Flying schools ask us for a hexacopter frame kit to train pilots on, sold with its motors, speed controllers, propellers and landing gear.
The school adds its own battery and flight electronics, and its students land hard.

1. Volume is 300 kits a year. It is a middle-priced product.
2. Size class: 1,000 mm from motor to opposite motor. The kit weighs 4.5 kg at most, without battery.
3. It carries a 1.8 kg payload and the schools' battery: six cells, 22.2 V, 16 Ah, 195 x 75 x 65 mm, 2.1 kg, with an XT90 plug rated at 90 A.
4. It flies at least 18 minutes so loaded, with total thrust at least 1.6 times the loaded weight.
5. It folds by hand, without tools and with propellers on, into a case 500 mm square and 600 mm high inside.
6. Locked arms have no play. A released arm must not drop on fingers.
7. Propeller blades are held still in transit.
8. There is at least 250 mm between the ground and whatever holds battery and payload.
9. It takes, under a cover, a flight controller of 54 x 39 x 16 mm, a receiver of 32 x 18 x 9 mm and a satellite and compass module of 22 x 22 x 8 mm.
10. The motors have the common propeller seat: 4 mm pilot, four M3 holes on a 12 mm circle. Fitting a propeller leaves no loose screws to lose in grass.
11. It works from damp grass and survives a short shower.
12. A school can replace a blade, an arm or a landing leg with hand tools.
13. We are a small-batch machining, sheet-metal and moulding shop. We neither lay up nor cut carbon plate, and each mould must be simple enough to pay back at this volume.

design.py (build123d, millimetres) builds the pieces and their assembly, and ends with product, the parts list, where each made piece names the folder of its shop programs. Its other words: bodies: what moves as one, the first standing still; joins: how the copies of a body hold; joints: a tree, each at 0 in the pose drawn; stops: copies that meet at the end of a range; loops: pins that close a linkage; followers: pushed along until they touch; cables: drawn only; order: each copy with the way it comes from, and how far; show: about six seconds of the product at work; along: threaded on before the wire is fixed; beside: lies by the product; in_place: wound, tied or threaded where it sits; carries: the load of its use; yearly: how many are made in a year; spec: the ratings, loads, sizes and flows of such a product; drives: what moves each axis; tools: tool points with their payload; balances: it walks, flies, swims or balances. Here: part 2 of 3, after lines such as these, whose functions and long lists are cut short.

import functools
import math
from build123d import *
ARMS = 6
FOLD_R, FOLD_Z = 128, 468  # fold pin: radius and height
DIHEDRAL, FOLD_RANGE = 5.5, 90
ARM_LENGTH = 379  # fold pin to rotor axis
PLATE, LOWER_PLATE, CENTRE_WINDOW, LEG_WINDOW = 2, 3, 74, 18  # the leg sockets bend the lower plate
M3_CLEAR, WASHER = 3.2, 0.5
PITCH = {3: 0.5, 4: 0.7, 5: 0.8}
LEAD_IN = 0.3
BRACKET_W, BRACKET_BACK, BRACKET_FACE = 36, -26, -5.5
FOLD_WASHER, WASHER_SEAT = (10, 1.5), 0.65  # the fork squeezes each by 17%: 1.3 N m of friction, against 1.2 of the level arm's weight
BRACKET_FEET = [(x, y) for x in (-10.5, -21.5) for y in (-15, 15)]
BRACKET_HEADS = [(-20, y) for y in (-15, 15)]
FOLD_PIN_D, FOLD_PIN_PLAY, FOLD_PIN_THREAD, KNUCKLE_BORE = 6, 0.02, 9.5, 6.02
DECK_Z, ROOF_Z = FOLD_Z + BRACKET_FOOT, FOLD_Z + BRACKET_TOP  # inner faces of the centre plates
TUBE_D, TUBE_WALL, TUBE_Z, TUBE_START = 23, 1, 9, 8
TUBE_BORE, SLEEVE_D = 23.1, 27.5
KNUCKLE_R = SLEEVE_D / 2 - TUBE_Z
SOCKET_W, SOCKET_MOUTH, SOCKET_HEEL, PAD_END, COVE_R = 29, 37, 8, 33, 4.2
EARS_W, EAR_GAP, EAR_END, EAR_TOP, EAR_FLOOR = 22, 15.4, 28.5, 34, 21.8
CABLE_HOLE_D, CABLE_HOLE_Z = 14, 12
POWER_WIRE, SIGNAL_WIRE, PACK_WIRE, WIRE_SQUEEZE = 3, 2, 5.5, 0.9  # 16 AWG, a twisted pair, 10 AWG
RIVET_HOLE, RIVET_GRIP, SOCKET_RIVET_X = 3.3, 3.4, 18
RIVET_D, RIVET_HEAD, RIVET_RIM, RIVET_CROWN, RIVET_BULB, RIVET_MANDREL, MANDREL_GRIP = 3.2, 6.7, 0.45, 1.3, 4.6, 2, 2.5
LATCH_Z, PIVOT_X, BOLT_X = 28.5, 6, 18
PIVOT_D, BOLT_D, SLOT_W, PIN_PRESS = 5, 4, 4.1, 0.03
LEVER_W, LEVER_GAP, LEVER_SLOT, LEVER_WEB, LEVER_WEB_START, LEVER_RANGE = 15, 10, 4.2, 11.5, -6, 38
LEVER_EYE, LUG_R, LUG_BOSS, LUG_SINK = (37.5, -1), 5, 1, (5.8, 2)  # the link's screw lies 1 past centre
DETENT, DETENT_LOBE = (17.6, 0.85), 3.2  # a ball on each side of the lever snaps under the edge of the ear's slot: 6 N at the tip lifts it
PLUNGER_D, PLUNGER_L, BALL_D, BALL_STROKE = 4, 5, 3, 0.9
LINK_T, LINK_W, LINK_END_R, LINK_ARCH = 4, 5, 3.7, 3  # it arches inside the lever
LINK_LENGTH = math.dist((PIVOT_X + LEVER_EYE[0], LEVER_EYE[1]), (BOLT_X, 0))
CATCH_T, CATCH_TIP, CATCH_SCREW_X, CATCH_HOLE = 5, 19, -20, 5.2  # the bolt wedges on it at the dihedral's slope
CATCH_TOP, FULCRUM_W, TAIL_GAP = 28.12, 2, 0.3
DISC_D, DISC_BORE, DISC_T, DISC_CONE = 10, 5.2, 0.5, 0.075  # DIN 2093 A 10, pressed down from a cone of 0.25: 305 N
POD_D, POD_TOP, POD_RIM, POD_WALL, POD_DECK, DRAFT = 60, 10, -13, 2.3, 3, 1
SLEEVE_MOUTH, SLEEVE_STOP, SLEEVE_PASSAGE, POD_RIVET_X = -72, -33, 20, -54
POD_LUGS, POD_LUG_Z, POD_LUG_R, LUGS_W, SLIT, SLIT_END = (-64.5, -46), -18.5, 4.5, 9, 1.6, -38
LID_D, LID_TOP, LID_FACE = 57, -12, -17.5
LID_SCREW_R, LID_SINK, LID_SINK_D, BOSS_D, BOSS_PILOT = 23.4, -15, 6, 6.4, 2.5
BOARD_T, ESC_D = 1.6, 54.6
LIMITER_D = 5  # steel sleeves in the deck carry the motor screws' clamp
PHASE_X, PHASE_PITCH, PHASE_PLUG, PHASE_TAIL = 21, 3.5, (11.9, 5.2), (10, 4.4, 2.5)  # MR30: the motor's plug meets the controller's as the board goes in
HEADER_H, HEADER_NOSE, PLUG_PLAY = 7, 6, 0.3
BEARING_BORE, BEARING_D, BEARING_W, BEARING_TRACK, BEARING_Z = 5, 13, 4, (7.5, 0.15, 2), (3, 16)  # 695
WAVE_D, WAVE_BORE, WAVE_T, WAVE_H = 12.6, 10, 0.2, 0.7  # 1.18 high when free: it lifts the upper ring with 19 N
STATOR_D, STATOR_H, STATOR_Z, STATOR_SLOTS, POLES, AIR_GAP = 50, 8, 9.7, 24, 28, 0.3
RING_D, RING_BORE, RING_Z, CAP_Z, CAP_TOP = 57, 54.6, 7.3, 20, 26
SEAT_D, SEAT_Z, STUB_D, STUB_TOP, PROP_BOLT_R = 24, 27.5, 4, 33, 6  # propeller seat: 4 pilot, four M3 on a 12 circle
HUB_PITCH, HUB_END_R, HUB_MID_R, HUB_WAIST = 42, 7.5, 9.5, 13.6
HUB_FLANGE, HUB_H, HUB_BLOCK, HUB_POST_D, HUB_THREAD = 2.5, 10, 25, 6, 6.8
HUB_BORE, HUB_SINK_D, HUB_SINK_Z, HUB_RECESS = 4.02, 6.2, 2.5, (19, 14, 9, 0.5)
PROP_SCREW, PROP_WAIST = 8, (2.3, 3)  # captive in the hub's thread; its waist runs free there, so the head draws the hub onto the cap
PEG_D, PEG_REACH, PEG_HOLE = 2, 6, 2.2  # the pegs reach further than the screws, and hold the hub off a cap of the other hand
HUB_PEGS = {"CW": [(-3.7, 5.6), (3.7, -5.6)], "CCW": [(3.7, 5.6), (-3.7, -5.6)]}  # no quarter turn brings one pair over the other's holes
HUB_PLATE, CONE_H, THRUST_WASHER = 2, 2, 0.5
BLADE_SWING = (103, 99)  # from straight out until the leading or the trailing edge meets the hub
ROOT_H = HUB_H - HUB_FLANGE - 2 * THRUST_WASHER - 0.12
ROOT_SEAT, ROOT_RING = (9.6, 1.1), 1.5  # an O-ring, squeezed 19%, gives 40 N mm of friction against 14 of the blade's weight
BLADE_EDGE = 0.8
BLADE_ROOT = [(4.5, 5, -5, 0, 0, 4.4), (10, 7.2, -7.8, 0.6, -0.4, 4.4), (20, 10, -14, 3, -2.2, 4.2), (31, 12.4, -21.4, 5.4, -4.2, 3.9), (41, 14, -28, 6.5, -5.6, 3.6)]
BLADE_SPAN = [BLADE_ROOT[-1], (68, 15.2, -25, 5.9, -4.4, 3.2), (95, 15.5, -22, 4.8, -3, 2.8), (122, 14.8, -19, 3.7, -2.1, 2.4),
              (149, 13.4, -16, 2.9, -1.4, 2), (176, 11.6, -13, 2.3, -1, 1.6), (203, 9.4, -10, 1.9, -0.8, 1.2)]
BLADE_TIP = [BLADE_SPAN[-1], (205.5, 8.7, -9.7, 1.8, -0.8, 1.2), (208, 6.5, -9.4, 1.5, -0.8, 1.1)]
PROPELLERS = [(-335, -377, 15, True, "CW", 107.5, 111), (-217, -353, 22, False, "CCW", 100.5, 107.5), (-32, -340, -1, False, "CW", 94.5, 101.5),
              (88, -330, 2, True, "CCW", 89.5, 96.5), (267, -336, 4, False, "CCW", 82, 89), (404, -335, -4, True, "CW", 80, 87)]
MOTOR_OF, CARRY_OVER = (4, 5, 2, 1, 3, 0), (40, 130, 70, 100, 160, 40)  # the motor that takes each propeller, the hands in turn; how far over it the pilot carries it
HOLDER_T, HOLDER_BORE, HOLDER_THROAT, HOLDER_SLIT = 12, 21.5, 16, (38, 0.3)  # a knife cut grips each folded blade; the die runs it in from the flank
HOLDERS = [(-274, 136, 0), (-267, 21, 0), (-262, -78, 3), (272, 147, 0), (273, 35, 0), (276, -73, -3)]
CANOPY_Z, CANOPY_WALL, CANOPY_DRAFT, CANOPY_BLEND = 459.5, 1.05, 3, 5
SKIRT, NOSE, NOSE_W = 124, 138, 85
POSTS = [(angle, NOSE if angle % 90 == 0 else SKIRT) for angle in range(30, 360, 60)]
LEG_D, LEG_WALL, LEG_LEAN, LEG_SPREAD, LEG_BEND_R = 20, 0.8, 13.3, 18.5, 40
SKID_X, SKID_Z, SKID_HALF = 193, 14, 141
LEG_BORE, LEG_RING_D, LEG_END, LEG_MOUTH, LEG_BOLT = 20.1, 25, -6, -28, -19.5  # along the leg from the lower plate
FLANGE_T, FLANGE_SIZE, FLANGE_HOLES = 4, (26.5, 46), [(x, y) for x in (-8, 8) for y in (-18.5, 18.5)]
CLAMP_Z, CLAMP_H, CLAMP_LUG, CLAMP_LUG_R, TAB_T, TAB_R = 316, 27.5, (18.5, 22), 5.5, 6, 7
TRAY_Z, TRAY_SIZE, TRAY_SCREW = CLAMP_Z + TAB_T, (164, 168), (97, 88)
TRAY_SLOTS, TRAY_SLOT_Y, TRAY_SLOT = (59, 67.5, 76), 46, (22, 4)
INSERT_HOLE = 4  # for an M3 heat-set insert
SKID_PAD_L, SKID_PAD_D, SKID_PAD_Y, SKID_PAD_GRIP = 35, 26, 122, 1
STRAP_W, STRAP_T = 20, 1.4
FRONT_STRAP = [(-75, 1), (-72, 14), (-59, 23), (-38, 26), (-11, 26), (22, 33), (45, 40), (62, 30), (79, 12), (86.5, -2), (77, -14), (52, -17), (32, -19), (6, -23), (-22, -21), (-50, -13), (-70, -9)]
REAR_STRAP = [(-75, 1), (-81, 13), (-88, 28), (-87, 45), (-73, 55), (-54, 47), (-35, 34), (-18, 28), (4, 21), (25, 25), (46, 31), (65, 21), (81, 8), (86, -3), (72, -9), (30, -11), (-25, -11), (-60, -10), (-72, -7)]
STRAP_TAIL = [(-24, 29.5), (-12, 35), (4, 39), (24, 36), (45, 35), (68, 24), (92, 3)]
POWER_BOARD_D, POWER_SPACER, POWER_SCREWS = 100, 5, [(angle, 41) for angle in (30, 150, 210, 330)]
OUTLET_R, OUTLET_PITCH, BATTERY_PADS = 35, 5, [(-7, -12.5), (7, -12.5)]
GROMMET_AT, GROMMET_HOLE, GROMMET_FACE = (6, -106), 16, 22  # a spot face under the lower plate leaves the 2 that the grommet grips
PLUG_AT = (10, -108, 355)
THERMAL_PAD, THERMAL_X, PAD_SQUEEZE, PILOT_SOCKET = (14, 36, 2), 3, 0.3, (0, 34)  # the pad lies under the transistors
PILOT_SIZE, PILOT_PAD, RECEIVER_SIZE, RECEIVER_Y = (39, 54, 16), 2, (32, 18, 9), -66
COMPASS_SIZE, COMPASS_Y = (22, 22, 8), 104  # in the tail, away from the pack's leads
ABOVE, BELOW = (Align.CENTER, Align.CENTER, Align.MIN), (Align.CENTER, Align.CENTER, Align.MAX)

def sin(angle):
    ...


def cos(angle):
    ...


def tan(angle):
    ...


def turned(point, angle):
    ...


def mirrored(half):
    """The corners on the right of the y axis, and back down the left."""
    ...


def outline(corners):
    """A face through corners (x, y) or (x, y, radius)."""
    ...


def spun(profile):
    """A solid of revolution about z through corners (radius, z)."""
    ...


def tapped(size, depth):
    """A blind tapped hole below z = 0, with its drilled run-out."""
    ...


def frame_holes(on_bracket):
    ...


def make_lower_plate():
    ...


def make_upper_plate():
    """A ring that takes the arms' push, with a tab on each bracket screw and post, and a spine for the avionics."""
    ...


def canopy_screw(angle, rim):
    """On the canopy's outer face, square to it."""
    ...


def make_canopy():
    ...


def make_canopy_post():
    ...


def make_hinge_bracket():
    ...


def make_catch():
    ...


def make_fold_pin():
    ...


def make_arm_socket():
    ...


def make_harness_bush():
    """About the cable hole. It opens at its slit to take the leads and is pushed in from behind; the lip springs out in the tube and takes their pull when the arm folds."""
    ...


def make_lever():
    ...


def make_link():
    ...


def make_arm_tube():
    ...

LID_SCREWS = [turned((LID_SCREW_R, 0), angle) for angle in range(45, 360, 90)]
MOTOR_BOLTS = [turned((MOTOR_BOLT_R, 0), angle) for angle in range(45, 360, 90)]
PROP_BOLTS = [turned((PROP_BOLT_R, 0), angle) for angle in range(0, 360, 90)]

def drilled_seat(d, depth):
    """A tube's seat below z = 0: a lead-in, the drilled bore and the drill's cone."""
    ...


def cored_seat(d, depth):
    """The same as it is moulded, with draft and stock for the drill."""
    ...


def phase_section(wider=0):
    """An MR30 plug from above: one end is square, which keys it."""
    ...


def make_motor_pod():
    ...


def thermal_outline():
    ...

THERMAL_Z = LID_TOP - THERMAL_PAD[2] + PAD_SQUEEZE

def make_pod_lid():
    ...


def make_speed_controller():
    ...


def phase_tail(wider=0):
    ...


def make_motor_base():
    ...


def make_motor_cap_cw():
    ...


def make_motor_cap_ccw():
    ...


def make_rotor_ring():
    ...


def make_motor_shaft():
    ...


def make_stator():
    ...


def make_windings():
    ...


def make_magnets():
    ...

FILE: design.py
# ================================================================ Propeller
def hub_outline():
    end, (x, y) = HUB_PITCH / 2, (10, HUB_WAIST / 2)
    half = [(0, -HUB_MID_R - 0.9, 11), (x, -y + 0.4, 8), (end - 4, -HUB_END_R, 10), (end + HUB_END_R, -HUB_END_R, HUB_END_R),
            (end + HUB_END_R, HUB_END_R, HUB_END_R), (end - 4, HUB_END_R, 10), (x, y - 0.4, 8), (0, HUB_MID_R + 0.9, 11)]
    return outline(mirrored(half))


HUB_POSTS = [(-HUB_PITCH / 2, 0), (HUB_PITCH / 2, 0)]


def hub_recess(side):
    x, length, width, _ = HUB_RECESS
    return outline([(side * x + i * length / 2, j * width / 2, width / 2) for i, j in ((-1, -1), (1, -1), (1, 1), (-1, 1))])


def make_propeller_hub():
    with BuildPart() as hub:
        extrude(hub_outline(), HUB_H)
        with Locations(*[(side * (HUB_BLOCK + HUB_PITCH) / 2, 0, HUB_FLANGE) for side in (-1, 1)]):
            Box(HUB_PITCH, HUB_PITCH, HUB_H, align=ABOVE, mode=Mode.SUBTRACT)
        with Locations(*HUB_POSTS):
            with Locations((0, 0, HUB_FLANGE)):
                Cylinder(HUB_POST_D / 2, HUB_H - HUB_FLANGE, align=ABOVE)
            with Locations((0, 0, HUB_H)):
                add(tapped(3, HUB_THREAD), mode=Mode.SUBTRACT)
        with Locations((0, 0, HUB_H)):
            Hole(HUB_BORE / 2)
            with Locations(*PROP_BOLTS[::2]):
                CounterBoreHole(3 / 2, HUB_SINK_D / 2, HUB_H - HUB_SINK_Z)  # M3
            with Locations(*PROP_BOLTS[1::2]):
                Hole(M3_CLEAR / 2)
            with Locations(*HUB_PEGS["CW"], *HUB_PEGS["CCW"]):
                CounterSinkHole((PEG_D - PIN_PRESS) / 2, PEG_D / 2 + LEAD_IN, counter_sink_angle=90)
        for side in (-1, 1):
            extrude(hub_recess(side), HUB_RECESS[3], mode=Mode.SUBTRACT)
    return hub.part


def make_hub_plate():
    with BuildPart() as plate:
        with BuildSketch():
            add(hub_outline())
            with Locations(*HUB_POSTS):
                Circle(M3_CLEAR / 2, mode=Mode.SUBTRACT)
            with Locations(*PROP_BOLTS[::2]):
                Circle(HUB_SINK_D / 2, mode=Mode.SUBTRACT)  # passes the heads of the two mounting screws
        extrude(amount=HUB_PLATE)
    return plate.part


def camber(row, hand):
    """Points on a section's mean line from the leading edge back, each with half the thickness there."""
    span, lead, trail, high, low, thick = row
    arch = 0.035 * (lead - trail) * min(1, (span - BLADE_ROOT[0][0]) / 30)
    places = ((0, 0), (0.04, 0.42), (0.13, 0.8), (0.3, 1), (0.55, 0.82), (0.8, 0.42), (1, 0))
    return [(Vector(span, hand * (lead + (trail - lead) * t), high + (low - high) * t + 4 * arch * t * (1 - t)), (BLADE_EDGE + (thick - BLADE_EDGE) * full) / 2) for t, full in places], [t for t, _ in places]


def aerofoil(row, hand):
    line, places = camber(row, hand)
    top, under = ([at + Vector(0, 0, side * half) for at, half in line] for side in (1, -1))
    return Wire([Edge.make_spline(top, parameters=places), Edge.make_line(top[-1], under[-1]), Edge.make_spline(under, parameters=places), Edge.make_line(under[0], top[0])])


def blade(hand):
    """Along x from its pivot; hand 1 turns anticlockwise seen from above."""
    with BuildPart() as body:
        add(spun([(0, -ROOT_H / 2), (HUB_END_R - 0.1, -ROOT_H / 2), (HUB_END_R, 0), (HUB_END_R - 0.1, ROOT_H / 2), (0, ROOT_H / 2)]).rotate(Axis.Z, 180))
        for rows in (BLADE_ROOT, BLADE_SPAN, BLADE_TIP):
            add(Solid.make_loft([aerofoil(row, hand) for row in rows]))
        with Locations((0, 0, ROOT_H / 2)):
            CounterBoreHole((HUB_POST_D + 0.2) / 2, ROOT_SEAT[0] / 2, ROOT_SEAT[1], ROOT_H)
    return body.part


def make_blade_ccw():
    return blade(1)


def make_blade_cw():
    return blade(-1)


BLADE_Z = HUB_FLANGE + THRUST_WASHER + ROOT_H / 2
SLIT_Y = POD_TOP + SEAT_Z + BLADE_Z  # the folded blades' height over the tube's axis


def holder_outline():
    flank, (depth, gap) = 43, HOLDER_SLIT
    with BuildSketch() as shape:
        add(outline(mirrored([(28, -24, 6), (30, 12, 50), (flank, 35, 10), (flank, 52, 9), (0, 64, 125)])))
        Circle(HOLDER_BORE / 2, mode=Mode.SUBTRACT)  # grips the arm tube
        Rectangle(HOLDER_THROAT, 30, align=(Align.CENTER, Align.MAX), mode=Mode.SUBTRACT)
        fillet(shape.vertices().filter_by(lambda v: abs(abs(v.X) - HOLDER_THROAT / 2) < 0.01), 2.5)
        with Locations((-flank, SLIT_Y), (flank, SLIT_Y)):
            Rectangle(2 * depth, gap, mode=Mode.SUBTRACT)
    return shape.sketch


def make_blade_holder():
    with BuildPart() as holder:
        extrude(holder_outline(), HOLDER_T)
    return holder.part


# ================================================================ Landing gear
LEG_CORNER = SKID_HALF + LEG_BEND_R * tan(45 + LEG_SPREAD / 2)
LEG_TILT = math.degrees(math.acos(cos(LEG_LEAN) * cos(LEG_SPREAD)))
CORNERS = [(1, -1), (-1, 1), (1, 1), (-1, -1)]  # the first two take right-hand clamps
PLATE_UNDER = DECK_Z - LOWER_PLATE


def leg_point(z, sx=1, sy=1):
    rise = (z - SKID_Z) / cos(LEG_LEAN)
    return Vector(sx * (SKID_X - rise * sin(LEG_LEAN)), sy * (LEG_CORNER - rise * tan(LEG_SPREAD)), z)


def leg_way(sx=1, sy=1):
    return (leg_point(100, sx, sy) - leg_point(0, sx, sy)).normalized()


def leg_outward(sx, sy):
    return Vector(-leg_way(sx, sy).X, -leg_way(sx, sy).Y).normalized()


FLANGE_PLACES = [Plane(leg_point(PLATE_UNDER, *c), leg_outward(*c), (0, 0, 1)).location for c in CORNERS]
FLANGE = Rot(0, LEG_TILT, 0)  # the lower plate's underside, seen from the leg socket
LEG_SOCKET_PLACES = [place * FLANGE.inverse() for place in FLANGE_PLACES]
CLAMP_PLACES = [Plane(leg_point(CLAMP_Z, sx, sy), (sx * cos(LEG_LEAN), 0, sin(LEG_LEAN)), leg_way(sx, sy)).location for sx, sy in CORNERS]
HOOP_PLACE = Pos(SKID_X, 0, SKID_Z) * Rot(0, -LEG_LEAN, 0)
LEG_STRAIGHT = (leg_point(PLATE_UNDER) - leg_point(SKID_Z)).length + LEG_END - (LEG_CORNER - SKID_HALF)


def hoop_holes():
    return [HOOP_PLACE.inverse() * LEG_SOCKET_PLACES[k] * Pos(0, 0, LEG_BOLT) * Rot(90, 0, 0) for k in (0, 2)]


def hoop_end(side):
    run = LEG_STRAIGHT + LEG_CORNER - SKID_HALF
    return Vector(0, side * (LEG_CORNER - run * sin(LEG_SPREAD)), run * cos(LEG_SPREAD))


def make_landing_hoop():
    with BuildPart() as hoop:
        with BuildLine() as path:
            FilletPolyline(hoop_end(-1), (0, -LEG_CORNER, 0), (0, LEG_CORNER, 0), hoop_end(1), radius=LEG_BEND_R)
        with BuildSketch(Plane(hoop_end(-1), (1, 0, 0), (0, -sin(LEG_SPREAD), -cos(LEG_SPREAD)))):
            Circle(LEG_D / 2)
            Circle(LEG_D / 2 - LEG_WALL, mode=Mode.SUBTRACT)
        sweep(path=path.wire())
        with Locations(*hoop_holes()):
            Cylinder(M3_CLEAR / 2, LEG_D + 2, mode=Mode.SUBTRACT)
    return hoop.part


LEG_SEAT = Pos(0, 0, LEG_MOUTH) * Rot(180, 0, 0)


def leg_socket_vent():
    stop = LEG_D / 2 - LEG_WALL - 0.5
    return spun([(0, LEG_END), (stop, LEG_END), (stop + 0.4, 10), (0, 10)])


def leg_ring(z):
    """The leg socket's outer radius, which widens towards the flange."""
    return LEG_RING_D / 2 + (z - LEG_BOLT) * tan(0.8)


def leg_socket_moulding():
    with BuildPart() as socket:
        with BuildSketch(Plane.XY.offset(-15)):
            RectangleRounded(FLANGE_SIZE[0], FLANGE_SIZE[1], 5)
        extrude(amount=30, taper=-DRAFT)
        split(bisect_by=Plane(FLANGE).offset(-FLANGE_T), keep=Keep.TOP)
        add(spun([(0, LEG_MOUTH), (leg_ring(LEG_MOUTH), LEG_MOUTH), (leg_ring(10), 10), (0, 10)]))
        split(bisect_by=Plane(FLANGE), keep=Keep.BOTTOM)
        add([LEG_SEAT * cored_seat(LEG_BORE, LEG_END - LEG_MOUTH), leg_socket_vent()], mode=Mode.SUBTRACT)
    return socket.part


def make_leg_socket():
    with BuildPart() as socket:
        add(leg_socket_moulding())
        add(LEG_SEAT * drilled_seat(LEG_BORE, LEG_END - LEG_MOUTH), mode=Mode.SUBTRACT)
        with Locations(*[FLANGE * Pos(x, y) for x, y in FLANGE_HOLES]):
            Cylinder(M3_CLEAR / 2, FLANGE_T, align=BELOW, mode=Mode.SUBTRACT)
        with Locations((0, 0, LEG_BOLT)):
            Cylinder(M3_CLEAR / 2, LEG_RING_D + 2, rotation=(90, 0, 0), mode=Mode.SUBTRACT)
    return socket.part


def clamp_level(hand):
    """The level plane under a tray clamp, seen from the clamp, and the tray's screw on it."""
    k = 0 if hand > 0 else 2
    (sx, sy), foot = CORNERS[k], leg_point(CLAMP_Z, *CORNERS[k])
    return Plane(CLAMP_PLACES[k].inverse() * Pos(foot)), (sx * TRAY_SCREW[0] - foot.X, sy * TRAY_SCREW[1] - foot.Y)


def clamp_tab(hand, inset, height, lift=0):
    """The tab, drafted along the leg; inset, the hollow under it."""
    level, screw = clamp_level(hand)
    up = level.to_local_coords(Vector(0, 0, 1))
    lean = Vector(up.X, up.Y) / up.Z
    tip, faces = Vector(screw) - lean * TAB_T, []
    root = tip.normalized() * (LEG_RING_D / 2 + 5 if inset else 4)
    for z, less in ((-lift, 0), (height, 0.15)):
        with BuildSketch() as shape:
            SlotCenterPoint((tip + root) / 2, tip, 2 * (TAB_R - inset - less))
        faces.append(level * (Pos(lean * z + Vector(0, 0, z)) * shape.face()))
    return Solid.make_loft([face.outer_wire() for face in faces], ruled=True)


def clamp_wedge(width, draft):
    """A drafted slab along the clamp's slit."""
    with BuildPart() as slab:
        faces = mirrored([(width / 2 + (CLAMP_LUG[1] + 12) * tan(draft), -12), (width / 2 - 8 * tan(draft), CLAMP_LUG[1] + 8)])
        extrude(Plane.YZ * outline(faces), 40)
    return slab.part


def clamp_bore():
    """As cored, with draft and stock for the drill."""
    bore = LEG_BORE / 2
    return spun([(0, -12), (bore - 0.05, -12), (bore - 0.45, CLAMP_H - 0.85), (bore + 0.4, CLAMP_H), (0, CLAMP_H)])


def clamp_moulding(hand):
    level, _ = clamp_level(hand)
    (x, z), radius, ring = CLAMP_LUG, CLAMP_LUG_R, LEG_RING_D / 2
    with BuildPart() as clamp:
        side = [(8, -12), (ring + 0.5, -12), (ring + 1, z - radius - 0.5), (x + radius, z - radius, radius - 0.2), (x + radius, CLAMP_H, radius - 0.2), (8, CLAMP_H)]
        extrude(Plane.XZ * outline(side), LUGS_W, both=True)
        add(clamp_wedge(LUGS_W, 0.6), mode=Mode.INTERSECT)
        add(spun([(0, -12), (ring + 0.3, -12), (ring - 0.15, CLAMP_H), (0, CLAMP_H)]))
        add(clamp_tab(hand, 0, TAB_T, 1))
        split(bisect_by=level, keep=Keep.TOP)
        for hollow in (clamp_bore(), clamp_wedge(SLIT, 0.6), clamp_tab(hand, 2, 2, 1)):
            add(hollow, mode=Mode.SUBTRACT)
    return clamp.part


def tray_clamp(hand):
    level, screw = clamp_level(hand)
    with BuildPart() as clamp:
        add(clamp_moulding(hand))
        Cylinder(LEG_BORE / 2, 2 * CLAMP_H, mode=Mode.SUBTRACT)
        with Locations((CLAMP_LUG[0], 0, CLAMP_LUG[1])):
            Cylinder(M3_CLEAR / 2, 2 * LUGS_W, rotation=(90, 0, 0), mode=Mode.SUBTRACT)
        with Locations(level.location * Pos(*screw, TAB_T)):
            Cylinder(INSERT_HOLE / 2, TAB_T, align=BELOW, mode=Mode.SUBTRACT)
    return clamp.part


def make_tray_clamp_right():
    return tray_clamp(1)


def make_tray_clamp_left():
    return tray_clamp(-1)


TRAY_HOLES = [(sx * TRAY_SCREW[0], sy * TRAY_SCREW[1]) for sx, sy in CORNERS]


def make_battery_tray():
    (x, y), (ear_x, ear_y) = (v / 2 for v in TRAY_SIZE), TRAY_SCREW
    quarter = [(x + 6, 5, 3), (x, 5, 2), (x, ear_y - 14, 8), (ear_x + 6, ear_y - 5, 4), (ear_x + 6, ear_y + 6, 5), (ear_x - 6, ear_y + 6, 8), (ear_x - 20, y, 15)]
    with BuildPart() as tray:
        with BuildSketch():
            add(outline(mirrored([(u, -v, r) for u, v, r in reversed(quarter)] + quarter)))
            with Locations(*[(sx * slot, sy * TRAY_SLOT_Y) for slot in TRAY_SLOTS for sx, sy in CORNERS]):
                RectangleRounded(TRAY_SLOT[1], TRAY_SLOT[0], 1.6, mode=Mode.SUBTRACT)
            with Locations(*TRAY_HOLES):
                Circle(M3_CLEAR / 2, mode=Mode.SUBTRACT)
        extrude(amount=PLATE)
    return tray.part


def make_skid_pad():
    """Along z; the floor lies at -y."""
    with BuildPart() as pad:
        with BuildSketch():
            radius = SKID_PAD_D / 2
            add(outline(mirrored([(radius, -SKID_Z, 5), (radius, radius, radius)])))
            Circle((LEG_D - SKID_PAD_GRIP) / 2, mode=Mode.SUBTRACT)  # stretched onto the hoop
        extrude(amount=SKID_PAD_L)
    return pad.part


# ================================================================ Bought parts
def make_strap(path, buckles, tail=()):
    def along(points, closed):
        line = Edge.make_spline([Vector(*point) for point in points], periodic=closed)
        stations = [(line.position_at(k / 90), line.tangent_at(k / 90)) for k in range(91 - closed)]
        return stations, [Edge.make_spline([at + Vector(-way.Y, way.X) * side for at, way in stations], periodic=closed) for side in (STRAP_T / 2, -STRAP_T / 2)]

    stations, (outer, inner) = along(path, True)
    with BuildPart() as strap:
        extrude(Plane.XZ * (Face(Wire([outer])) - Face(Wire([inner]))), STRAP_W / 2, both=True)
        if tail:
            outer, inner = along(tail, False)[1]
            ends = [Edge.make_line(outer @ end, inner @ end) for end in (0, 1)]
            extrude(Plane.XZ * Face(Wire([outer, inner, *ends])), STRAP_W / 2 - 0.2, both=True)
        for x, z in buckles:
            at, way = min(stations, key=lambda station: (station[0] - Vector(x, z)).length)
            with BuildSketch(Plane((at.X, 0, at.Y), (way.X, 0, way.Y), (-way.Y, 0, way.X))):
                RectangleRounded(14, STRAP_W + 6, 2)
                Rectangle(7, STRAP_W + 1, mode=Mode.SUBTRACT)
            extrude(amount=2.2, both=True)
    return strap.part


def make_screw(head, size, length):
    """ISO 7380 button or ISO 4762 cap, with a hexagon socket."""
    r = size / 2
    heads = {"button": [(r, 0), (0.95 * size, 0), (0.95 * size, 0.34 * size, 0.3 * size), (0.42 * size, 0.55 * size), (0, 0.55 * size)],
             "cap": [(r, 0), (0.75 * size + 0.5, 0), (0.75 * size + 0.5, size, 0.3), (0, size)]}
    key = {"button": 0.5 * size + 0.5, "cap": 0.5 * size + 1}[head]
    with BuildPart() as screw:
        add(spun([(0, -length), (r - 0.3, -length), (r, 0.3 - length), *heads[head]]))
        with BuildSketch(Plane.XY.offset(heads[head][-1][1])):
            RegularPolygon(key / 2, 6, major_radius=False)
        extrude(amount=-0.35 * size, mode=Mode.SUBTRACT)
    return screw.part


def make_captive_screw():
    waist, length = PROP_WAIST
    with BuildPart() as screw:
        add(make_screw("button", 3, PROP_SCREW))
        add(spun([(waist / 2, 0), (2, 0), (2, -length), (waist / 2, -length)]), mode=Mode.SUBTRACT)
    return screw.part


def make_disc_spring():
    return spun([(DISC_D / 2, 0), (DISC_D / 2, DISC_T), (DISC_BORE / 2, DISC_T + DISC_CONE), (DISC_BORE / 2, DISC_CONE)])


def make_wave_washer():
    wave = (WAVE_H - WAVE_T) / 2
    rims = [Edge.make_spline([(*turned((d / 2, 0), angle), wave + wave * cos(3 * angle)) for angle in range(0, 360, 10)], periodic=True) for d in (WAVE_BORE, WAVE_D)]
    with BuildPart() as washer:
        extrude(Face.make_surface_from_curves(*rims), WAVE_T, dir=(0, 0, 1))
    return washer.part


def make_plunger():
    """Below z = 0; the rim is rolled in over the ball."""
    mouth, room = BALL_D / 2 - 0.05, BALL_D / 2 + 0.05
    return spun([(0, -PLUNGER_L), (PLUNGER_D / 2 - 0.3, -PLUNGER_L), (PLUNGER_D / 2, 0.3 - PLUNGER_L), (PLUNGER_D / 2, 0), (mouth, 0), (room, -0.3), (room, 0.5 - PLUNGER_L), (0, 0.5 - PLUNGER_L)])


def make_plunger_ball():
    with BuildPart() as ball:
        Sphere(BALL_D / 2)
    return ball.part


def make_root_ring():
    with BuildPart() as ring:
        Torus((HUB_POST_D + ROOT_RING) / 2, ROOT_RING / 2)
    return ring.part


def make_tapping_screw(length):
    with BuildPart() as screw:
        add(spun([(0, -length), (0.3, -length), (1.45, 2.3 - length), (1.45, 0), (2.75, 0), (2.75, 2.4, 1.2), (0, 2.4)]))
        with Locations(Pos(0, 0, 2.4), Pos(0, 0, 2.4) * Rot(0, 0, 90)):
            Box(3, 0.7, 2.4, mode=Mode.SUBTRACT)
    return screw.part


def make_lock_nut():
    with BuildPart() as nut:
        with BuildSketch():
            RegularPolygon(5.5 / 2, 6, major_radius=False)
        extrude(amount=2.4)
        add(spun([(0, 2.4), (2.6, 2.4), (2.6, 4, 0.6), (0, 4)]))
        Hole(3 / 2)
    return nut.part


def make_ring(bore, outside, height):
    """A washer, spacer or sleeve, standing on z = 0."""
    with BuildPart() as ring:
        Cylinder(outside / 2, height, align=ABOVE)
        Hole(bore / 2)
    return ring.part


def make_bearing_ring(outer):
    split_d, ridge, width = BEARING_TRACK
    play = 0.02 * outer
    with BuildPart() as ring:
        add(make_ring(split_d + 2 * play, BEARING_D, BEARING_W) if outer else make_ring(BEARING_BORE, split_d, BEARING_W))
        with Locations((0, 0, (BEARING_W - width) / 2 - play)):
            add(make_ring(BEARING_BORE + 1, split_d + 2 * (ridge + play), width + 2 * play), mode=Mode.SUBTRACT if outer else Mode.ADD)
    return ring.part


def make_insert():
    return spun([(1.5, 0), (2, 0), (2, -4), (1.5, -4)])


def make_dowel(size, length):
    with BuildPart() as dowel:
        Cylinder(size / 2, length, align=ABOVE)
        chamfer(dowel.edges().filter_by(GeomType.CIRCLE), size / 10)
    return dowel.part


def make_cone_washer():
    return spun([(1.6, 0), (5, 0), (5, 0.5), (3, CONE_H), (1.6, CONE_H)])


def make_blind_rivet():
    bore, back = RIVET_MANDREL / 2, -RIVET_GRIP
    with BuildPart() as body:
        with BuildSketch(Plane.XZ):
            with BuildLine():
                Polyline((RIVET_HEAD / 2, RIVET_RIM), (RIVET_HEAD / 2, 0), (RIVET_D / 2, 0), (RIVET_D / 2, back))
                Spline((RIVET_D / 2, back), (RIVET_BULB / 2, back - 0.4 * RIVET_D), (0.54 * RIVET_D, back - RIVET_D), tangents=((1, 0), (-0.2, -1)))  # swollen by the mandrel
                Polyline((0.54 * RIVET_D, back - RIVET_D), (bore, back - RIVET_D), (bore, RIVET_CROWN))
                ThreePointArc((bore, RIVET_CROWN), (0.32 * RIVET_HEAD, RIVET_RIM + 0.72 * (RIVET_CROWN - RIVET_RIM)), (RIVET_HEAD / 2, RIVET_RIM))
            make_face()
        revolve(axis=Axis.Z)
    return body.part


def make_rivet_mandrel():
    top, tail = 0.3 * RIVET_CROWN, -MANDREL_GRIP - RIVET_D
    with BuildPart() as mandrel:
        with Locations((0, 0, (top + tail) / 2)):
            Cylinder(RIVET_MANDREL / 2, top - tail)  # broken off inside the head
        with Locations((0, 0, tail - 0.2 * RIVET_D)):
            Cylinder(0.46 * RIVET_D, 0.4 * RIVET_D)
        fillet(mandrel.edges().group_by(Axis.Z)[0], 0.25 * RIVET_D)
    return mandrel.part


def make_pad(length, width, height):
    with BuildPart() as pad:
        with BuildSketch():
            RectangleRounded(length, width, 3)
        extrude(amount=height)
    return pad.part


def make_thermal_pad():
    with BuildPart() as pad:
        extrude(thermal_outline(), THERMAL_PAD[2])
    return pad.part


def make_grommet():
    hole = GROMMET_HOLE / 2
    return spun([(hole - 2, -2, 0.4), (hole + 2.5, -2, 0.8), (hole + 2.5, 0, 0.8), (hole, 0), (hole, PLATE), (hole + 2.5, PLATE, 0.8), (hole + 2.5, PLATE + 2, 0.8), (hole - 2, PLATE + 2, 0.4)])


def make_lead_tie():
    """Drawn tight round the pack's two leads: too large for the grommet, it takes their pull."""
    with BuildPart() as tie:
        with BuildSketch():
            SlotCenterToCenter(PACK_WIRE, PACK_WIRE + 2.4)
            SlotCenterToCenter(PACK_WIRE, PACK_WIRE, mode=Mode.SUBTRACT)
        extrude(amount=3.6 / 2, both=True)
        with Locations((0, -(PACK_WIRE + 4.6) / 2)):
            Box(6.4, 4.6, 6.2)
    return tie.part


def make_power_board():
    with BuildPart() as board:
        with BuildSketch():
            Circle(POWER_BOARD_D / 2)
            with Locations(*[turned((r, 0), angle) for angle, r in POWER_SCREWS]):
                Circle(M3_CLEAR / 2, mode=Mode.SUBTRACT)
            with Locations(*BATTERY_PADS):
                Circle(4.4 / 2, mode=Mode.SUBTRACT)  # for the pack's leads
            with PolarLocations(OUTLET_R, ARMS), GridLocations(0, OUTLET_PITCH, 1, 2):
                Circle(1.9 / 2, mode=Mode.SUBTRACT)
        extrude(amount=BOARD_T)
    return board.part


def keyed(width, height):
    """The section of an XT connector: two corners are cut off."""
    return outline([(-width / 2, -height / 2), (width / 2, -height / 2, 0.38 * height), (width / 2, height / 2, 0.38 * height), (-width / 2, height / 2)])


def make_battery_plug():
    """XT90, mouth down, with its stepped and ribbed cap."""
    with BuildPart() as plug:
        extrude(keyed(22, 10.5), 21)
        extrude(keyed(19.6, 8.2), 12, mode=Mode.SUBTRACT)
        for step in range(4):
            extrude(Plane.XY.offset(21) * keyed(21.4 - 0.8 * step, 10.2 - 0.2 * step), 4 + 3 * step)
        for side in (-1, 1):
            with Locations((-1.5, side * 5.25, 17)):
                Box(12, 1, 5, mode=Mode.SUBTRACT)  # finger panel
            with Locations(*[(x, side * 5.25, 29) for x in (-4.5, 1.5)]):
                Box(1.5, 2, 10, mode=Mode.SUBTRACT)  # the cap's clip
        with Locations((-5.5, 0, 2), (5.5, 0, 2)):
            Cylinder(4.5 / 2, 10, align=ABOVE)
    return plug.part


def make_phase_header():
    """MR30 on the controller, mouth up"""
    with BuildPart() as header:
        extrude(phase_section(), HEADER_H)
        extrude(phase_section(-0.8), HEADER_H + HEADER_NOSE)
        chamfer(header.edges().group_by(Axis.Z)[-1], LEAD_IN)
    return header.part


def make_phase_plug():
    """MR30 under the motor's foot, mouth down"""
    mouth = LID_TOP + BOARD_T + HEADER_H + 0.4 - POD_TOP
    with BuildPart() as plug:
        extrude(phase_section(), mouth)
        extrude(phase_tail(), PHASE_TAIL[2])
        extrude(Plane.XY.offset(mouth) * phase_section(-0.7), HEADER_NOSE, mode=Mode.SUBTRACT)
    return plug.part


def make_outlet():
    """XT30 board socket, mouth towards x"""
    with BuildPart() as outlet:
        extrude(Plane((2, 0, 2.6), (0, 1, 0), (1, 0, 0)) * keyed(10.2, 5.2), 8)
        extrude(Plane((10, 0, 2.6), (0, 1, 0), (1, 0, 0)) * keyed(8.84, 3.84), 6)
    return outlet.part


def make_arm_plug():
    """XT30 plug, in the socket's coordinates"""
    with BuildPart() as plug:
        extrude(Plane((10, 0, 2.6), (0, 1, 0), (1, 0, 0)) * keyed(10.2, 5.1), 12)
        extrude(Plane((10, 0, 2.6), (0, 1, 0), (1, 0, 0)) * keyed(8.8, 3.8), 6, mode=Mode.SUBTRACT)
    return plug.part


PILOT_PORTS = [Pos(side * PILOT_SIZE[0] / 2, y, 8) * Rot(0, 0, 90 - 90 * side) for side, y in ((1, 0), (1, 16), (-1, 16), (-1, 0), (-1, -16), (1, -16))]
PILOT_PORTS += [Pos(x, side * PILOT_SIZE[1] / 2, 8) * Rot(0, 0, 90 * side) for x, side in ((0, -1), (10, 1), (0, 1))]  # receiver, power board, compass


def make_flight_controller():
    with BuildPart() as case:
        add(make_pad(*PILOT_SIZE))
        fillet(case.edges().group_by(Axis.Z)[-1], 1.5)
        with Locations(*PILOT_PORTS):
            Box(8, 6.96, 4, mode=Mode.SUBTRACT)
    return case.part


def make_signal_plug():
    with BuildPart() as plug:
        with Locations((-1, 0, 0)):
            Box(6, 7, 4)
        with Locations((1.25, 0, 2.4)):
            Box(1.5, 3, 0.8)  # latch
    return plug.part


# ================================================================ Places
ROOTS = [Rot(0, 0, 60 * k) * Pos(FOLD_R, 0, FOLD_Z) for k in range(ARMS)]
ARM_PLACES = [root * Rot(0, -DIHEDRAL, 0) for root in ROOTS]
PODS = [arm * Pos(ARM_LENGTH, 0, TUBE_Z) for arm in ARM_PLACES]
MOTORS = [pod * Pos(0, 0, POD_TOP) for pod in PODS]
LEVERS = [arm * Pos(PIVOT_X, 0, LATCH_Z) for arm in ARM_PLACES]
EYES = [lever * Pos(LEVER_EYE[0], 0, LEVER_EYE[1]) for lever in LEVERS]
BOLTS = [arm * Pos(BOLT_X, 0, LATCH_Z) for arm in ARM_PLACES]
DETENTS = [Pos(DETENT[0], 0, DETENT[1]) * Pos(0, side * LEVER_W / 2, 0) * Rot(-90 * side, 0, 0) for side in (-1, 1)]
BALL_OUT = (EAR_GAP - LEVER_W) / 2 + BALL_D / 2 - math.sqrt((BALL_D / 2) ** 2 - (BOLT_D / 2 - DETENT[1]) ** 2)  # it presses on the slot's edge
LINK_SLOPE = math.degrees(math.asin(LEVER_EYE[1] / LINK_LENGTH))
POST_PLACES = [Rot(0, 0, angle) * Pos(rim, 0, DECK_Z) for angle, rim in POSTS]
POWER_Z = DECK_Z + POWER_SPACER
OUTLETS = [Rot(0, 0, 60 * k) * Pos(OUTLET_R, 0, POWER_Z + BOARD_T) for k in range(ARMS)]
PILOT_PLACE = Pos(0, 0, ROOF_Z + PLATE + PILOT_PAD)
FLIP = Rot(180, 0, 0)
SCREW_TOP = HUB_H + HUB_PLATE + CONE_H + 1.65
HUBS = [Pos(x, y, SCREW_TOP if over else PEG_REACH) * Rot(0, 0, turn) * Rot(180 * over, 0, 0) for x, y, turn, over, *_ in PROPELLERS]
BLADES = [(hand, hub * Pos(x, 0, BLADE_Z) * Rot(0, 0, (bearing - turn) * (-1 if over else 1)))
          for hub, (_, _, turn, over, hand, *bearings) in zip(HUBS, PROPELLERS) for (x, _), bearing in zip(HUB_POSTS, bearings)]


def carrying(k):
    """A propeller is lifted to its seat's height and swung onto it: that lift, and the swing's centre, axis and angle."""
    start, seat = Plane(HUBS[k]), Plane(MOTORS[MOTOR_OF[k]] * Pos(0, 0, SEAT_Z))
    lift = (seat.origin - start.origin).Z / seat.z_dir.Z
    across = seat.origin - start.origin - lift * seat.z_dir
    normal = across.cross(seat.z_dir - start.z_dir).normalized()
    before, after = (up - normal * up.dot(normal) for up in (start.z_dir, seat.z_dir))
    axis, angle = before.cross(after).normalized(), before.get_angle(after)
    return lift, start.origin + (across + axis.cross(across) / tan(angle / 2)) / 2, axis, angle


def fitted(k):
    """The move that takes a propeller from the floor onto its motor."""
    lift, centre, axis, angle = carrying(k)
    return Pos(centre + lift * Plane(MOTORS[MOTOR_OF[k]]).z_dir) * Location((0, 0, 0), axis, angle) * Pos(-centre)


CAPS = [fitted(k) * HUBS[k] * Pos(0, 0, -SEAT_Z) for k in map(MOTOR_OF.index, range(ARMS))]  # each stands with its tapped holes under its hub's


def sideways(y):
    """At y, with z pointing away from the middle plane."""
    return Pos(0, y, 0) * Rot(-90 if y > 0 else 90, 0, 0)


def copies(piece, places, *within):
    return [place * inner * piece for place in places for inner in within or [Location()]]


if __name__ == "__main__":
    button = functools.cache(lambda size, length: make_screw("button", size, length))
    lock_nut, washer = make_lock_nut(), make_ring(M3_CLEAR, 7, WASHER)
    power_screws = [Pos(*turned((r, 0), angle)) for angle, r in POWER_SCREWS]
    pod_lugs = [Pos(x, 0, POD_LUG_Z) for x in POD_LUGS]
    clamp_lug = Pos(CLAMP_LUG[0], 0, CLAMP_LUG[1])
    discs = Pos(CATCH_SCREW_X, 0, CATCH_TOP + 2 * DISC_T + DISC_CONE)
    lugs = LEVER_W / 2 + LUG_BOSS
    hub_posts = [Pos(*at) for at in HUB_POSTS]
    rivets = [Pos(SOCKET_RIVET_X, 0, -KNUCKLE_R) * FLIP, Pos(ARM_LENGTH + POD_RIVET_X, 0, TUBE_Z + SLEEVE_D / 2)]
    assembly = Compound(children=[
        Pos(0, 0, PLATE_UNDER) * make_lower_plate(),  # Lower plate-1
        Pos(0, 0, ROOF_Z) * make_upper_plate(),  # Upper plate-1
        Pos(0, 0, CANOPY_Z) * make_canopy(),  # Canopy-1
        *copies(make_canopy_post(), POST_PLACES),  # Canopy post
        *copies(button(3, 6), [Pos(0, 0, CANOPY_Z) * canopy_screw(*post) for post in POSTS if post[1] == SKIRT]),  # Canopy screw
        *copies(button(3, 6), [Pos(0, 0, CANOPY_Z) * canopy_screw(*post) for post in POSTS if post[1] == NOSE]),  # Nose screw
        *copies(button(3, 8), [Pos(x, y, PLATE_UNDER) * FLIP for x, y in frame_holes(BRACKET_FEET)]),  # Lower screw
        *copies(button(3, 8), [Pos(x, y, ROOF_Z + PLATE) for x, y in frame_holes(BRACKET_HEADS)]),  # Upper screw
        *copies(make_hinge_bracket(), ROOTS),  # Hinge bracket
        *copies(make_catch(), ROOTS, Pos(0, 0, CATCH_TOP - CATCH_T)),  # Catch
        *copies(make_disc_spring(), ROOTS, discs * Pos(0, 0, -DISC_T) * FLIP, discs * FLIP, discs, discs * Pos(0, 0, DISC_T)),  # Catch spring
        *copies(button(5, 14), ROOTS, discs * Pos(0, 0, 2 * DISC_T + DISC_CONE)),  # Catch screw
        *copies(make_fold_pin(), ROOTS, Rot(90, 0, 0)),  # Fold pin
        *copies(button(4, 8), ROOTS, sideways(-BRACKET_W / 2), sideways(BRACKET_W / 2)),  # Fold screw

        *copies(make_ring(FOLD_PIN_D + 0.2, *FOLD_WASHER), ROOTS, *[sideways(side * (SOCKET_W / 2 - WASHER_SEAT)) for side in (-1, 1)]),  # Fold washer
        *copies(make_arm_socket(), ARM_PLACES),  # Arm socket
        *copies(make_harness_bush(), ARM_PLACES, Pos(TUBE_START, 0, CABLE_HOLE_Z) * Rot(0, -90, 0)),  # Harness bush
        *copies(make_lever(), LEVERS),  # Lever
        *copies(make_dowel(PIVOT_D, 6), LEVERS, sideways(-LEVER_GAP / 2), sideways(LEVER_GAP / 2)),  # Lever pivot
        *copies(make_link(), BOLTS, Rot(0, -LINK_SLOPE, 0) * Rot(90, 0, 0) * Pos(0, 0, -LINK_T / 2)),  # Link
        *copies(make_dowel(BOLT_D, EARS_W), BOLTS, Rot(90, 0, 0) * Pos(0, 0, -EARS_W / 2)),  # Latch bolt
        *copies(make_plunger(), LEVERS, *DETENTS),  # Detent
        *copies(make_plunger_ball(), LEVERS, *[detent * Pos(0, 0, BALL_OUT - BALL_D / 2) for detent in DETENTS]),  # Detent ball
        *copies(make_screw("cap", 3, 20), EYES, sideways(LUG_SINK[1] - lugs)),  # Link screw
        *copies(lock_nut, EYES, sideways(lugs)),  # Link nut
        *copies(make_arm_tube(), ARM_PLACES, Pos(TUBE_START, 0, TUBE_Z)),  # Arm tube
        *copies(make_blind_rivet(), ARM_PLACES, *rivets),  # Tube rivet
        *copies(make_rivet_mandrel(), ARM_PLACES, *[rivet * Pos(0, 0, MANDREL_GRIP - RIVET_GRIP) for rivet in rivets]),  # Rivet mandrel
        *copies(make_motor_pod(), PODS),  # Motor pod
        *copies(make_screw("cap", 3, 14), PODS, *[lug * sideways(-LUGS_W / 2) for lug in pod_lugs]),  # Pinch screw
        *copies(lock_nut, PODS, *[lug * sideways(LUGS_W / 2) for lug in pod_lugs]),  # Pinch nut
        *copies(make_speed_controller(), PODS, Pos(0, 0, LID_TOP)),  # Speed controller
        *copies(make_phase_header(), PODS, Pos(PHASE_X, 0, LID_TOP + BOARD_T)),  # Phase header
        *copies(make_thermal_pad(), PODS, Pos(0, 0, THERMAL_Z)),  # Thermal pad
        *copies(make_pod_lid(), PODS),  # Pod lid
        *copies(make_tapping_screw(13), PODS, *[Pos(x, y, LID_SINK) * FLIP for x, y in LID_SCREWS]),  # Lid screw
        *copies(make_ring(M3_CLEAR, LIMITER_D, POD_DECK), PODS, *[Pos(x, y, POD_TOP - POD_DECK) for x, y in MOTOR_BOLTS]),  # Limiter
        *copies(washer, PODS, *[Pos(x, y, POD_TOP - POD_DECK) * FLIP for x, y in MOTOR_BOLTS]),  # Motor washer
        *copies(button(3, 8), PODS, *[Pos(x, y, POD_TOP - POD_DECK - WASHER) * FLIP for x, y in MOTOR_BOLTS]),  # Motor screw
        *copies(make_motor_base(), MOTORS),  # Motor base
        *copies(make_phase_plug(), MOTORS, Pos(PHASE_X, 0, 0)),  # Phase plug
        *copies(make_stator(), MOTORS, Pos(0, 0, STATOR_Z)),  # Stator
        *copies(make_windings(), MOTORS, Pos(0, 0, STATOR_Z)),  # Windings
        *copies(make_wave_washer(), MOTORS, Pos(0, 0, BEARING_Z[1] - WAVE_H)),  # Wave washer
        *copies(make_bearing_ring(True), MOTORS, *[Pos(0, 0, z) for z in BEARING_Z]),  # Bearing outer ring
        *copies(make_bearing_ring(False), MOTORS, *[Pos(0, 0, z) for z in BEARING_Z]),  # Bearing inner ring
        *copies(make_motor_shaft(), MOTORS),  # Motor shaft
        *copies(make_motor_cap_cw(), CAPS[::2]),  # CW cap
        *copies(make_motor_cap_ccw(), CAPS[1::2]),  # CCW cap
        *copies(make_rotor_ring(), MOTORS, Pos(0, 0, RING_Z)),  # Rotor ring
        *copies(make_magnets(), MOTORS, Pos(0, 0, STATOR_Z - 1)),  # Magnets
        *copies(washer, MOTORS, Pos(0, 0, BEARING_Z[0] - WASHER)),  # Shaft washer
        *copies(button(3, 6), MOTORS, Pos(0, 0, BEARING_Z[0] - WASHER) * FLIP),  # Shaft screw
        *copies(make_leg_socket(), LEG_SOCKET_PLACES),  # Leg socket
        *copies(washer, FLANGE_PLACES, *[Pos(x, y, -FLANGE_T) * FLIP for x, y in FLANGE_HOLES]),  # Flange washer
        *copies(button(3, 12), FLANGE_PLACES, *[Pos(x, y, -FLANGE_T - WASHER) * FLIP for x, y in FLANGE_HOLES]),  # Flange screw
        *copies(lock_nut, FLANGE_PLACES, *[Pos(x, y, LOWER_PLATE) for x, y in FLANGE_HOLES]),  # Flange nut
        *copies(make_landing_hoop(), [HOOP_PLACE, Rot(0, 0, 180) * HOOP_PLACE]),  # Landing hoop
        *copies(button(3, 30), LEG_SOCKET_PLACES, Pos(0, 0, LEG_BOLT) * sideways(-LEG_RING_D / 2)),  # Leg screw
        *copies(lock_nut, LEG_SOCKET_PLACES, Pos(0, 0, LEG_BOLT) * sideways(LEG_RING_D / 2)),  # Leg nut
        *copies(make_skid_pad(), [Pos(sx * SKID_X, sy * SKID_PAD_Y + SKID_PAD_L / 2, SKID_Z) * Rot(90, 0, 0) for sx, sy in CORNERS]),  # Skid pad
        *copies(make_tray_clamp_right(), CLAMP_PLACES[:2]),  # Right tray clamp
        *copies(make_tray_clamp_left(), CLAMP_PLACES[2:]),  # Left tray clamp
        *[place * clamp_lug * sideways(sx * sy * LUGS_W / 2) * make_screw("cap", 3, 14) for place, (sx, sy) in zip(CLAMP_PLACES, CORNERS)],  # Clamp screw
        *[place * clamp_lug * sideways(-sx * sy * LUGS_W / 2) * lock_nut for place, (sx, sy) in zip(CLAMP_PLACES, CORNERS)],  # Clamp nut
        *copies(make_insert(), [Pos(x, y, TRAY_Z) for x, y in TRAY_HOLES]),  # Tray insert
        Pos(0, 0, TRAY_Z) * make_battery_tray(),  # Battery tray-1
        *copies(make_screw("cap", 3, 6), [Pos(x, y, TRAY_Z + PLATE) for x, y in TRAY_HOLES]),  # Tray screw
        Pos(0, -TRAY_SLOT_Y, TRAY_Z) * make_strap(FRONT_STRAP, [(-10, 26), (33, -19)]),  # Front strap-1
        Pos(0, TRAY_SLOT_Y, TRAY_Z) * make_strap(REAR_STRAP, [(-19, 29)], STRAP_TAIL),  # Rear strap-1
        *copies(make_ring(3.2, 6, POWER_SPACER), power_screws, Pos(0, 0, DECK_Z)),  # Board spacer
        Pos(0, 0, POWER_Z) * make_power_board(),  # Power board-1
        *copies(button(3, 16), power_screws, Pos(0, 0, PLATE_UNDER) * FLIP),  # Board screw
        *copies(lock_nut, power_screws, Pos(0, 0, POWER_Z + BOARD_T)),  # Board nut
        *copies(make_outlet(), OUTLETS),  # Outlet
        *copies(make_arm_plug(), OUTLETS),  # Arm plug
        Pos(*GROMMET_AT, DECK_Z - PLATE) * make_grommet(),  # Grommet-1
        Pos(*GROMMET_AT, DECK_Z + 5.1) * make_lead_tie(),  # Lead tie-1
        Pos(PLUG_AT) * make_battery_plug(),  # Battery plug-1
        Pos(0, 0, ROOF_Z + PLATE) * make_pad(PILOT_SIZE[0] - 4, PILOT_SIZE[1] - 4, PILOT_PAD),  # Damping pad-1
        PILOT_PLACE * make_flight_controller(),  # Flight controller-1
        *copies(make_signal_plug(), [PILOT_PLACE], *PILOT_PORTS),  # Signal plug
        Pos(0, RECEIVER_Y, ROOF_Z + PLATE) * Rot(0, 0, 90) * make_pad(*RECEIVER_SIZE),  # Receiver-1
        Pos(0, COMPASS_Y, ROOF_Z + PLATE) * make_pad(*COMPASS_SIZE),  # Compass-1
        *copies(make_propeller_hub(), HUBS),  # Propeller hub
        *copies(make_dowel(PEG_D, HUB_H + PEG_REACH), [hub * Pos(x, y, -PEG_REACH) for hub, propeller in zip(HUBS, PROPELLERS) for x, y in HUB_PEGS[propeller[4]]]),  # Hub peg
        *copies(make_captive_screw(), HUBS, *[Pos(x, y, PROP_SCREW) for x, y in PROP_BOLTS[::2]]),  # Propeller screw
        *copies(make_hub_plate(), HUBS, Pos(0, 0, HUB_H)),  # Hub plate
        *copies(make_blade_cw(), [place for hand, place in BLADES if hand == "CW"]),  # CW blade
        *copies(make_blade_ccw(), [place for hand, place in BLADES if hand == "CCW"]),  # CCW blade
        *copies(make_ring(HUB_POST_D, 12, THRUST_WASHER), HUBS, *[post * Pos(0, 0, z) for z in (HUB_FLANGE, HUB_H - THRUST_WASHER) for post in hub_posts]),  # Blade washer
        *copies(make_root_ring(), HUBS, *[post * Pos(0, 0, (BLADE_Z + ROOT_H / 2 - ROOT_SEAT[1] + HUB_H - THRUST_WASHER) / 2) for post in hub_posts]),  # Blade ring
        *copies(make_cone_washer(), HUBS, *[post * Pos(0, 0, HUB_H + HUB_PLATE) for post in hub_posts]),  # Cone washer
        *copies(button(3, 10), HUBS, *[post * Pos(0, 0, HUB_H + HUB_PLATE + CONE_H) for post in hub_posts]),  # Blade screw
        *copies(make_blade_holder(), [Pos(x, y) * Rot(0, 0, turn) for x, y, turn in HOLDERS]),  # Blade holder
    ])


# ================================================================ Product
X, Y, Z = (1, 0, 0), (0, 1, 0), (0, 0, 1)
BACK, LEFT, DOWN = (-1, 0, 0), (0, -1, 0), (0, 0, -1)
WORLD = Location()


def at(place, *point):
    return [round(v, 3) for v in (place * Pos(*point or (0, 0, 0))).position]


def way(place, direction):
    return [round(v, 6) for v in ((place * Pos(direction)).position - place.position).normalized()]


def own(k, *pieces):
    """The copies of the k-th arm, corner or propeller; (name, n) where each has n."""
    pieces = [piece if isinstance(piece, tuple) else (piece, 1) for piece in pieces]
    return [f"{name}-{k * n + i + 1}" for name, n in pieces for i in range(n)]


def every(name, count):
    return own(0, (name, count))


def put(names, place=WORLD, direction=Z, travel=40):
    return {"put": [names] if isinstance(names, str) else names, "from": way(place, direction), "travel": travel}


def made(folder, material, finish, **more):
    return {"folder": folder, "material": material, "finish": finish, **more}


def bought(name, material, finish, grams, **more):
    return {"bought": name, "material": material, "finish": finish, "grams": grams, **more}


def standard(name, finish="stainless steel"):
    return {"bought": name, "finish": finish}


def blades_of(k):
    hand = PROPELLERS[k][4]
    return own(sum(other[4] == hand for other in PROPELLERS[:k]), (f"{hand} blade", 2))


def cap_of(k):
    """The hands take turns round the craft."""
    return f"{('CW', 'CCW')[k % 2]} cap-{k // 2 + 1}"


def clamp_of(k):
    return f"{('Right', 'Left')[k // 2]} tray clamp-{k % 2 + 1}"


def hoop_of(k):
    return "Landing hoop-1" if CORNERS[k][0] > 0 else "Landing hoop-2"


SIDES = ("left", "right")


def arm_bodies(k):
    n = k + 1
    return {f"arm {n}": own(k, "Arm socket", ("Fold washer", 2), "Harness bush", ("Lever pivot", 2), "Arm tube", ("Tube rivet", 2), ("Rivet mandrel", 2), "Motor pod", ("Limiter", 4), ("Pinch screw", 2), ("Pinch nut", 2),
                            "Speed controller", "Phase header", "Thermal pad", "Pod lid", ("Lid screw", 4), ("Motor washer", 4), ("Motor screw", 4), "Motor base", "Phase plug", "Stator", "Windings", "Wave washer", ("Bearing outer ring", 2)),
            f"lever {n}": own(k, "Lever", "Link screw", "Link nut", ("Detent", 2)),
            **{f"{name} ball {n}": [ball] for name, ball in zip(SIDES, own(k, ("Detent ball", 2)))},
            f"link {n}": own(k, "Link", "Latch bolt"),
            f"rotor {n}": [cap_of(k), *own(k, "Motor shaft", "Rotor ring", "Magnets", ("Bearing inner ring", 2), "Shaft washer", "Shaft screw")]}


def propeller_bodies(k):
    n = k + 1
    return {f"propeller {n}": own(k, "Propeller hub", ("Hub peg", 2), "Hub plate", ("Blade washer", 4), ("Blade ring", 2), ("Cone washer", 2), ("Blade screw", 2)),
            **{f"{name} blade {n}": [blade] for name, blade in zip(SIDES, blades_of(k))},
            **{f"{name} screw {n}": [screw] for name, screw in zip(SIDES, own(k, ("Propeller screw", 2))[::-1])}}


def arm_joins(k):
    pairs = [("Arm tube", "Arm socket", "glue"), ("Motor pod", "Arm tube", "clamp"), ("Latch bolt", "Link", "press"), ("Thermal pad", "Pod lid", "glue"), ("Stator", "Motor base", "glue"),
             ("Magnets", "Rotor ring", "glue"), ("Harness bush", "Arm socket", "press"),
             ("Phase plug", "Motor base", "glue"), ("Phase header", "Speed controller", "solder"),
             ("Arm plug", "Outlet", "press")]  # held by its split, sprung pins
    several = [("Lever pivot", 2, "Arm socket", "press"), ("Fold washer", 2, "Arm socket", "glue"), ("Detent", 2, "Lever", "press"), ("Limiter", 4, "Motor pod", "press"),
               ("Bearing inner ring", 2, "Motor shaft", "press")]  # a push fit
    return ([[*own(k, a, b), how] for a, b, how in pairs] + [[copy, *own(k, b), how] for a, count, b, how in several for copy in own(k, (a, count))]
            + [[own(k, ("Bearing outer ring", 2))[0], *own(k, "Motor base"), "press"], [*own(k, "Outlet"), "Power board-1", "solder"],
               [*own(k, "Motor shaft"), cap_of(k), "press"], [*own(k, "Rotor ring"), cap_of(k), "glue"]]
            + [[mandrel, rivet, "crimp"] for mandrel, rivet in zip(own(k, ("Rivet mandrel", 2)), own(k, ("Tube rivet", 2)))])  # the set rivet closes on the stub


def arm_joints(k):
    n, arm = k + 1, ARM_PLACES[k]
    return [{"name": f"fold {n}", "type": "hinge", "on": "frame", "moves": f"arm {n}", "at": at(arm), "axis": way(arm, Y), "range": [0, FOLD_RANGE],
             "after": {f"latch {n}": LEVER_RANGE}, "holds_by": own(k, "Latch bolt", "Catch")},  # unlatched, the fold washers must hold it where it is put; their margin is still too thin
            {"name": f"latch {n}", "type": "hinge", "on": f"arm {n}", "moves": f"lever {n}", "at": at(LEVERS[k]), "axis": way(arm, LEFT), "range": [0, LEVER_RANGE],
             "holds_by": [own(k, ("Detent ball", 2))[0], *own(k, "Arm socket")]},
            *[{"name": f"{name} ball {n}", "type": "slide", "on": f"lever {n}", "moves": f"{name} ball {n}", "at": at(LEVERS[k] * detent), "axis": way(LEVERS[k] * detent, DOWN),
               "range": [BALL_OUT - BALL_STROKE, BALL_OUT]} for name, detent in zip(SIDES, DETENTS)],
            {"name": f"link {n}", "type": "hinge", "on": f"lever {n}", "moves": f"link {n}", "at": at(EYES[k]), "axis": way(arm, LEFT)},
            {"name": f"rotor {n}", "type": "hinge", "on": f"arm {n}", "moves": f"rotor {n}", "at": at(MOTORS[k]), "axis": way(arm, Z)}]


def anticlockwise(k):
    """Whether a propeller, as it lies, would turn anticlockwise."""
    return (PROPELLERS[k][4] == "CCW") != PROPELLERS[k][3]


def spread(k, side):
    """How far a blade turns from where it lies until it stands straight out from the hub."""
    turn, bearing = PROPELLERS[k][2], PROPELLERS[k][5 + side]
    return bearing - turn if side else turn + 180 - bearing


SCREW_TURN = 360 * (PROP_SCREW - HUB_SINK_Z) / PITCH[3]


def propeller_joints(k):
    # "fit" is the pilot's hand, which carries the propeller from the floor onto the shaft's stub
    n, motor, (lift, centre, axis, angle) = k + 1, MOTOR_OF[k], carrying(k)
    raised = {f"fit {n}.slide": lift + CARRY_OVER[k]}
    return [{"name": f"fit {n}", "type": "turn-slide", "on": f"rotor {motor + 1}", "moves": f"propeller {n}", "at": at(Pos(centre)), "axis": way(MOTORS[motor], Z), "about": way(WORLD, axis),
             "range": {"slide": [0, lift + CARRY_OVER[k]], "turn": [0, angle]}, "after": raised, "loose": True},
            *[{"name": f"{name} screw {n}", "type": "screw", "on": f"propeller {n}", "moves": f"{name} screw {n}", "at": at(HUBS[k], x, y, 0), "axis": way(HUBS[k], DOWN), "pitch": PITCH[3],
               "range": [0, SCREW_TURN], "after": raised} for name, (x, y) in zip(SIDES, PROP_BOLTS[2::-2])],
            *[{"name": f"{name} blade {n}", "type": "hinge", "on": f"propeller {n}", "moves": f"{name} blade {n}", "at": at(BLADES[2 * k + side][1]), "axis": DOWN if side else Z,
               "range": [0, spread(k, side) + BLADE_SWING[side == anticlockwise(k)]], "after": raised, "holds_by": [own(k, ("Blade ring", 2))[side], blades_of(k)[side]]} for side, name in enumerate(SIDES)]]


def arm_steps(k):
    """One arm, built on the bench."""
    n, arm = k + 1, ARM_PLACES[k]
    step = lambda pieces, direction, travel=30: put(own(k, *pieces), arm, direction, travel)
    both = lambda pieces, *directions: [put(list(unit), arm, direction, 20) for *unit, direction in zip(*[own(k, (piece, 2)) for piece in pieces], directions)]
    lower_bearing, upper_bearing = both(["Bearing outer ring", "Bearing inner ring"], DOWN, DOWN)
    socket_rivet, pod_rivet = both(["Tube rivet", "Rivet mandrel"], DOWN, Z)
    balls_in = {ball: [BALL_OUT * v for v in way(LEVERS[k] * detent, DOWN)] for ball, detent in zip(own(k, ("Detent ball", 2)), DETENTS)}
    # The bell is balanced. The lower bearing goes in last, under a punch that bears on both its rings.
    return [{"group": f"bell {n}", "steps": [{"put": [cap_of(k)]}, step(["Motor shaft"], DOWN), step(["Rotor ring"], DOWN), step(["Magnets"], DOWN), upper_bearing]},
            {"group": f"motor {n}", "steps": [{"put": own(k, "Motor base")}, step(["Stator", "Windings"], Z), step(["Phase plug"], DOWN), step(["Wave washer"], Z), put(f"@bell {n}", arm, Z),
                                              lower_bearing, step(["Shaft washer"], DOWN), step(["Shaft screw"], DOWN)]},
            {"group": f"controller {n}", "steps": [{"put": own(k, "Speed controller")}, step(["Phase header"], Z)]},
            {"group": f"lid {n}", "steps": [{"put": own(k, "Pod lid")}, step(["Thermal pad"], Z)]},
            # Pivots and bolt are pressed flush with the ears, the bolt with a forked anvil under the link; driven on, they come out.
            {"group": f"arm {n}", "steps": [{"put": own(k, "Lever")}, *both(["Detent", "Detent ball"], LEFT, Y), step(["Link"], DOWN), step(["Link screw"], LEFT), step(["Link nut"], Y),
                                            step(["Arm socket"], DOWN) | {"aside": balls_in}, *both(["Lever pivot"], LEFT, Y), step(["Latch bolt"], LEFT), *both(["Fold washer"], LEFT, Y),
                                            step(["Arm tube"], X, 80), socket_rivet, step(["Motor pod"], X, 50), pod_rivet, step([("Pinch screw", 2)], LEFT), step([("Pinch nut", 2)], Y),
                                            step([("Limiter", 4)], Z), put(f"@motor {n}", arm, Z), step([("Motor washer", 4)], DOWN, 40), step([("Motor screw", 4)], DOWN, 40),
                                            # The controller has its leads and their plugs on: these go first, through pod, tube and socket. They come out the same way.
                                            put(f"@controller {n}", arm, DOWN), put(f"@lid {n}", arm, DOWN), step([("Lid screw", 4)], DOWN), step(["Harness bush"], BACK, 20)]}]


def hinge_steps(k):
    root, (left, right) = ROOTS[k], own(k, ("Fold screw", 2))
    return [put(f"@arm {k + 1}", ARM_PLACES[k], X, 50), put(own(k, "Fold pin"), root, Y), put(left, root, LEFT, 12), put(right, root, Y, 12), put(own(k, "Arm plug"), root, X, 10)]
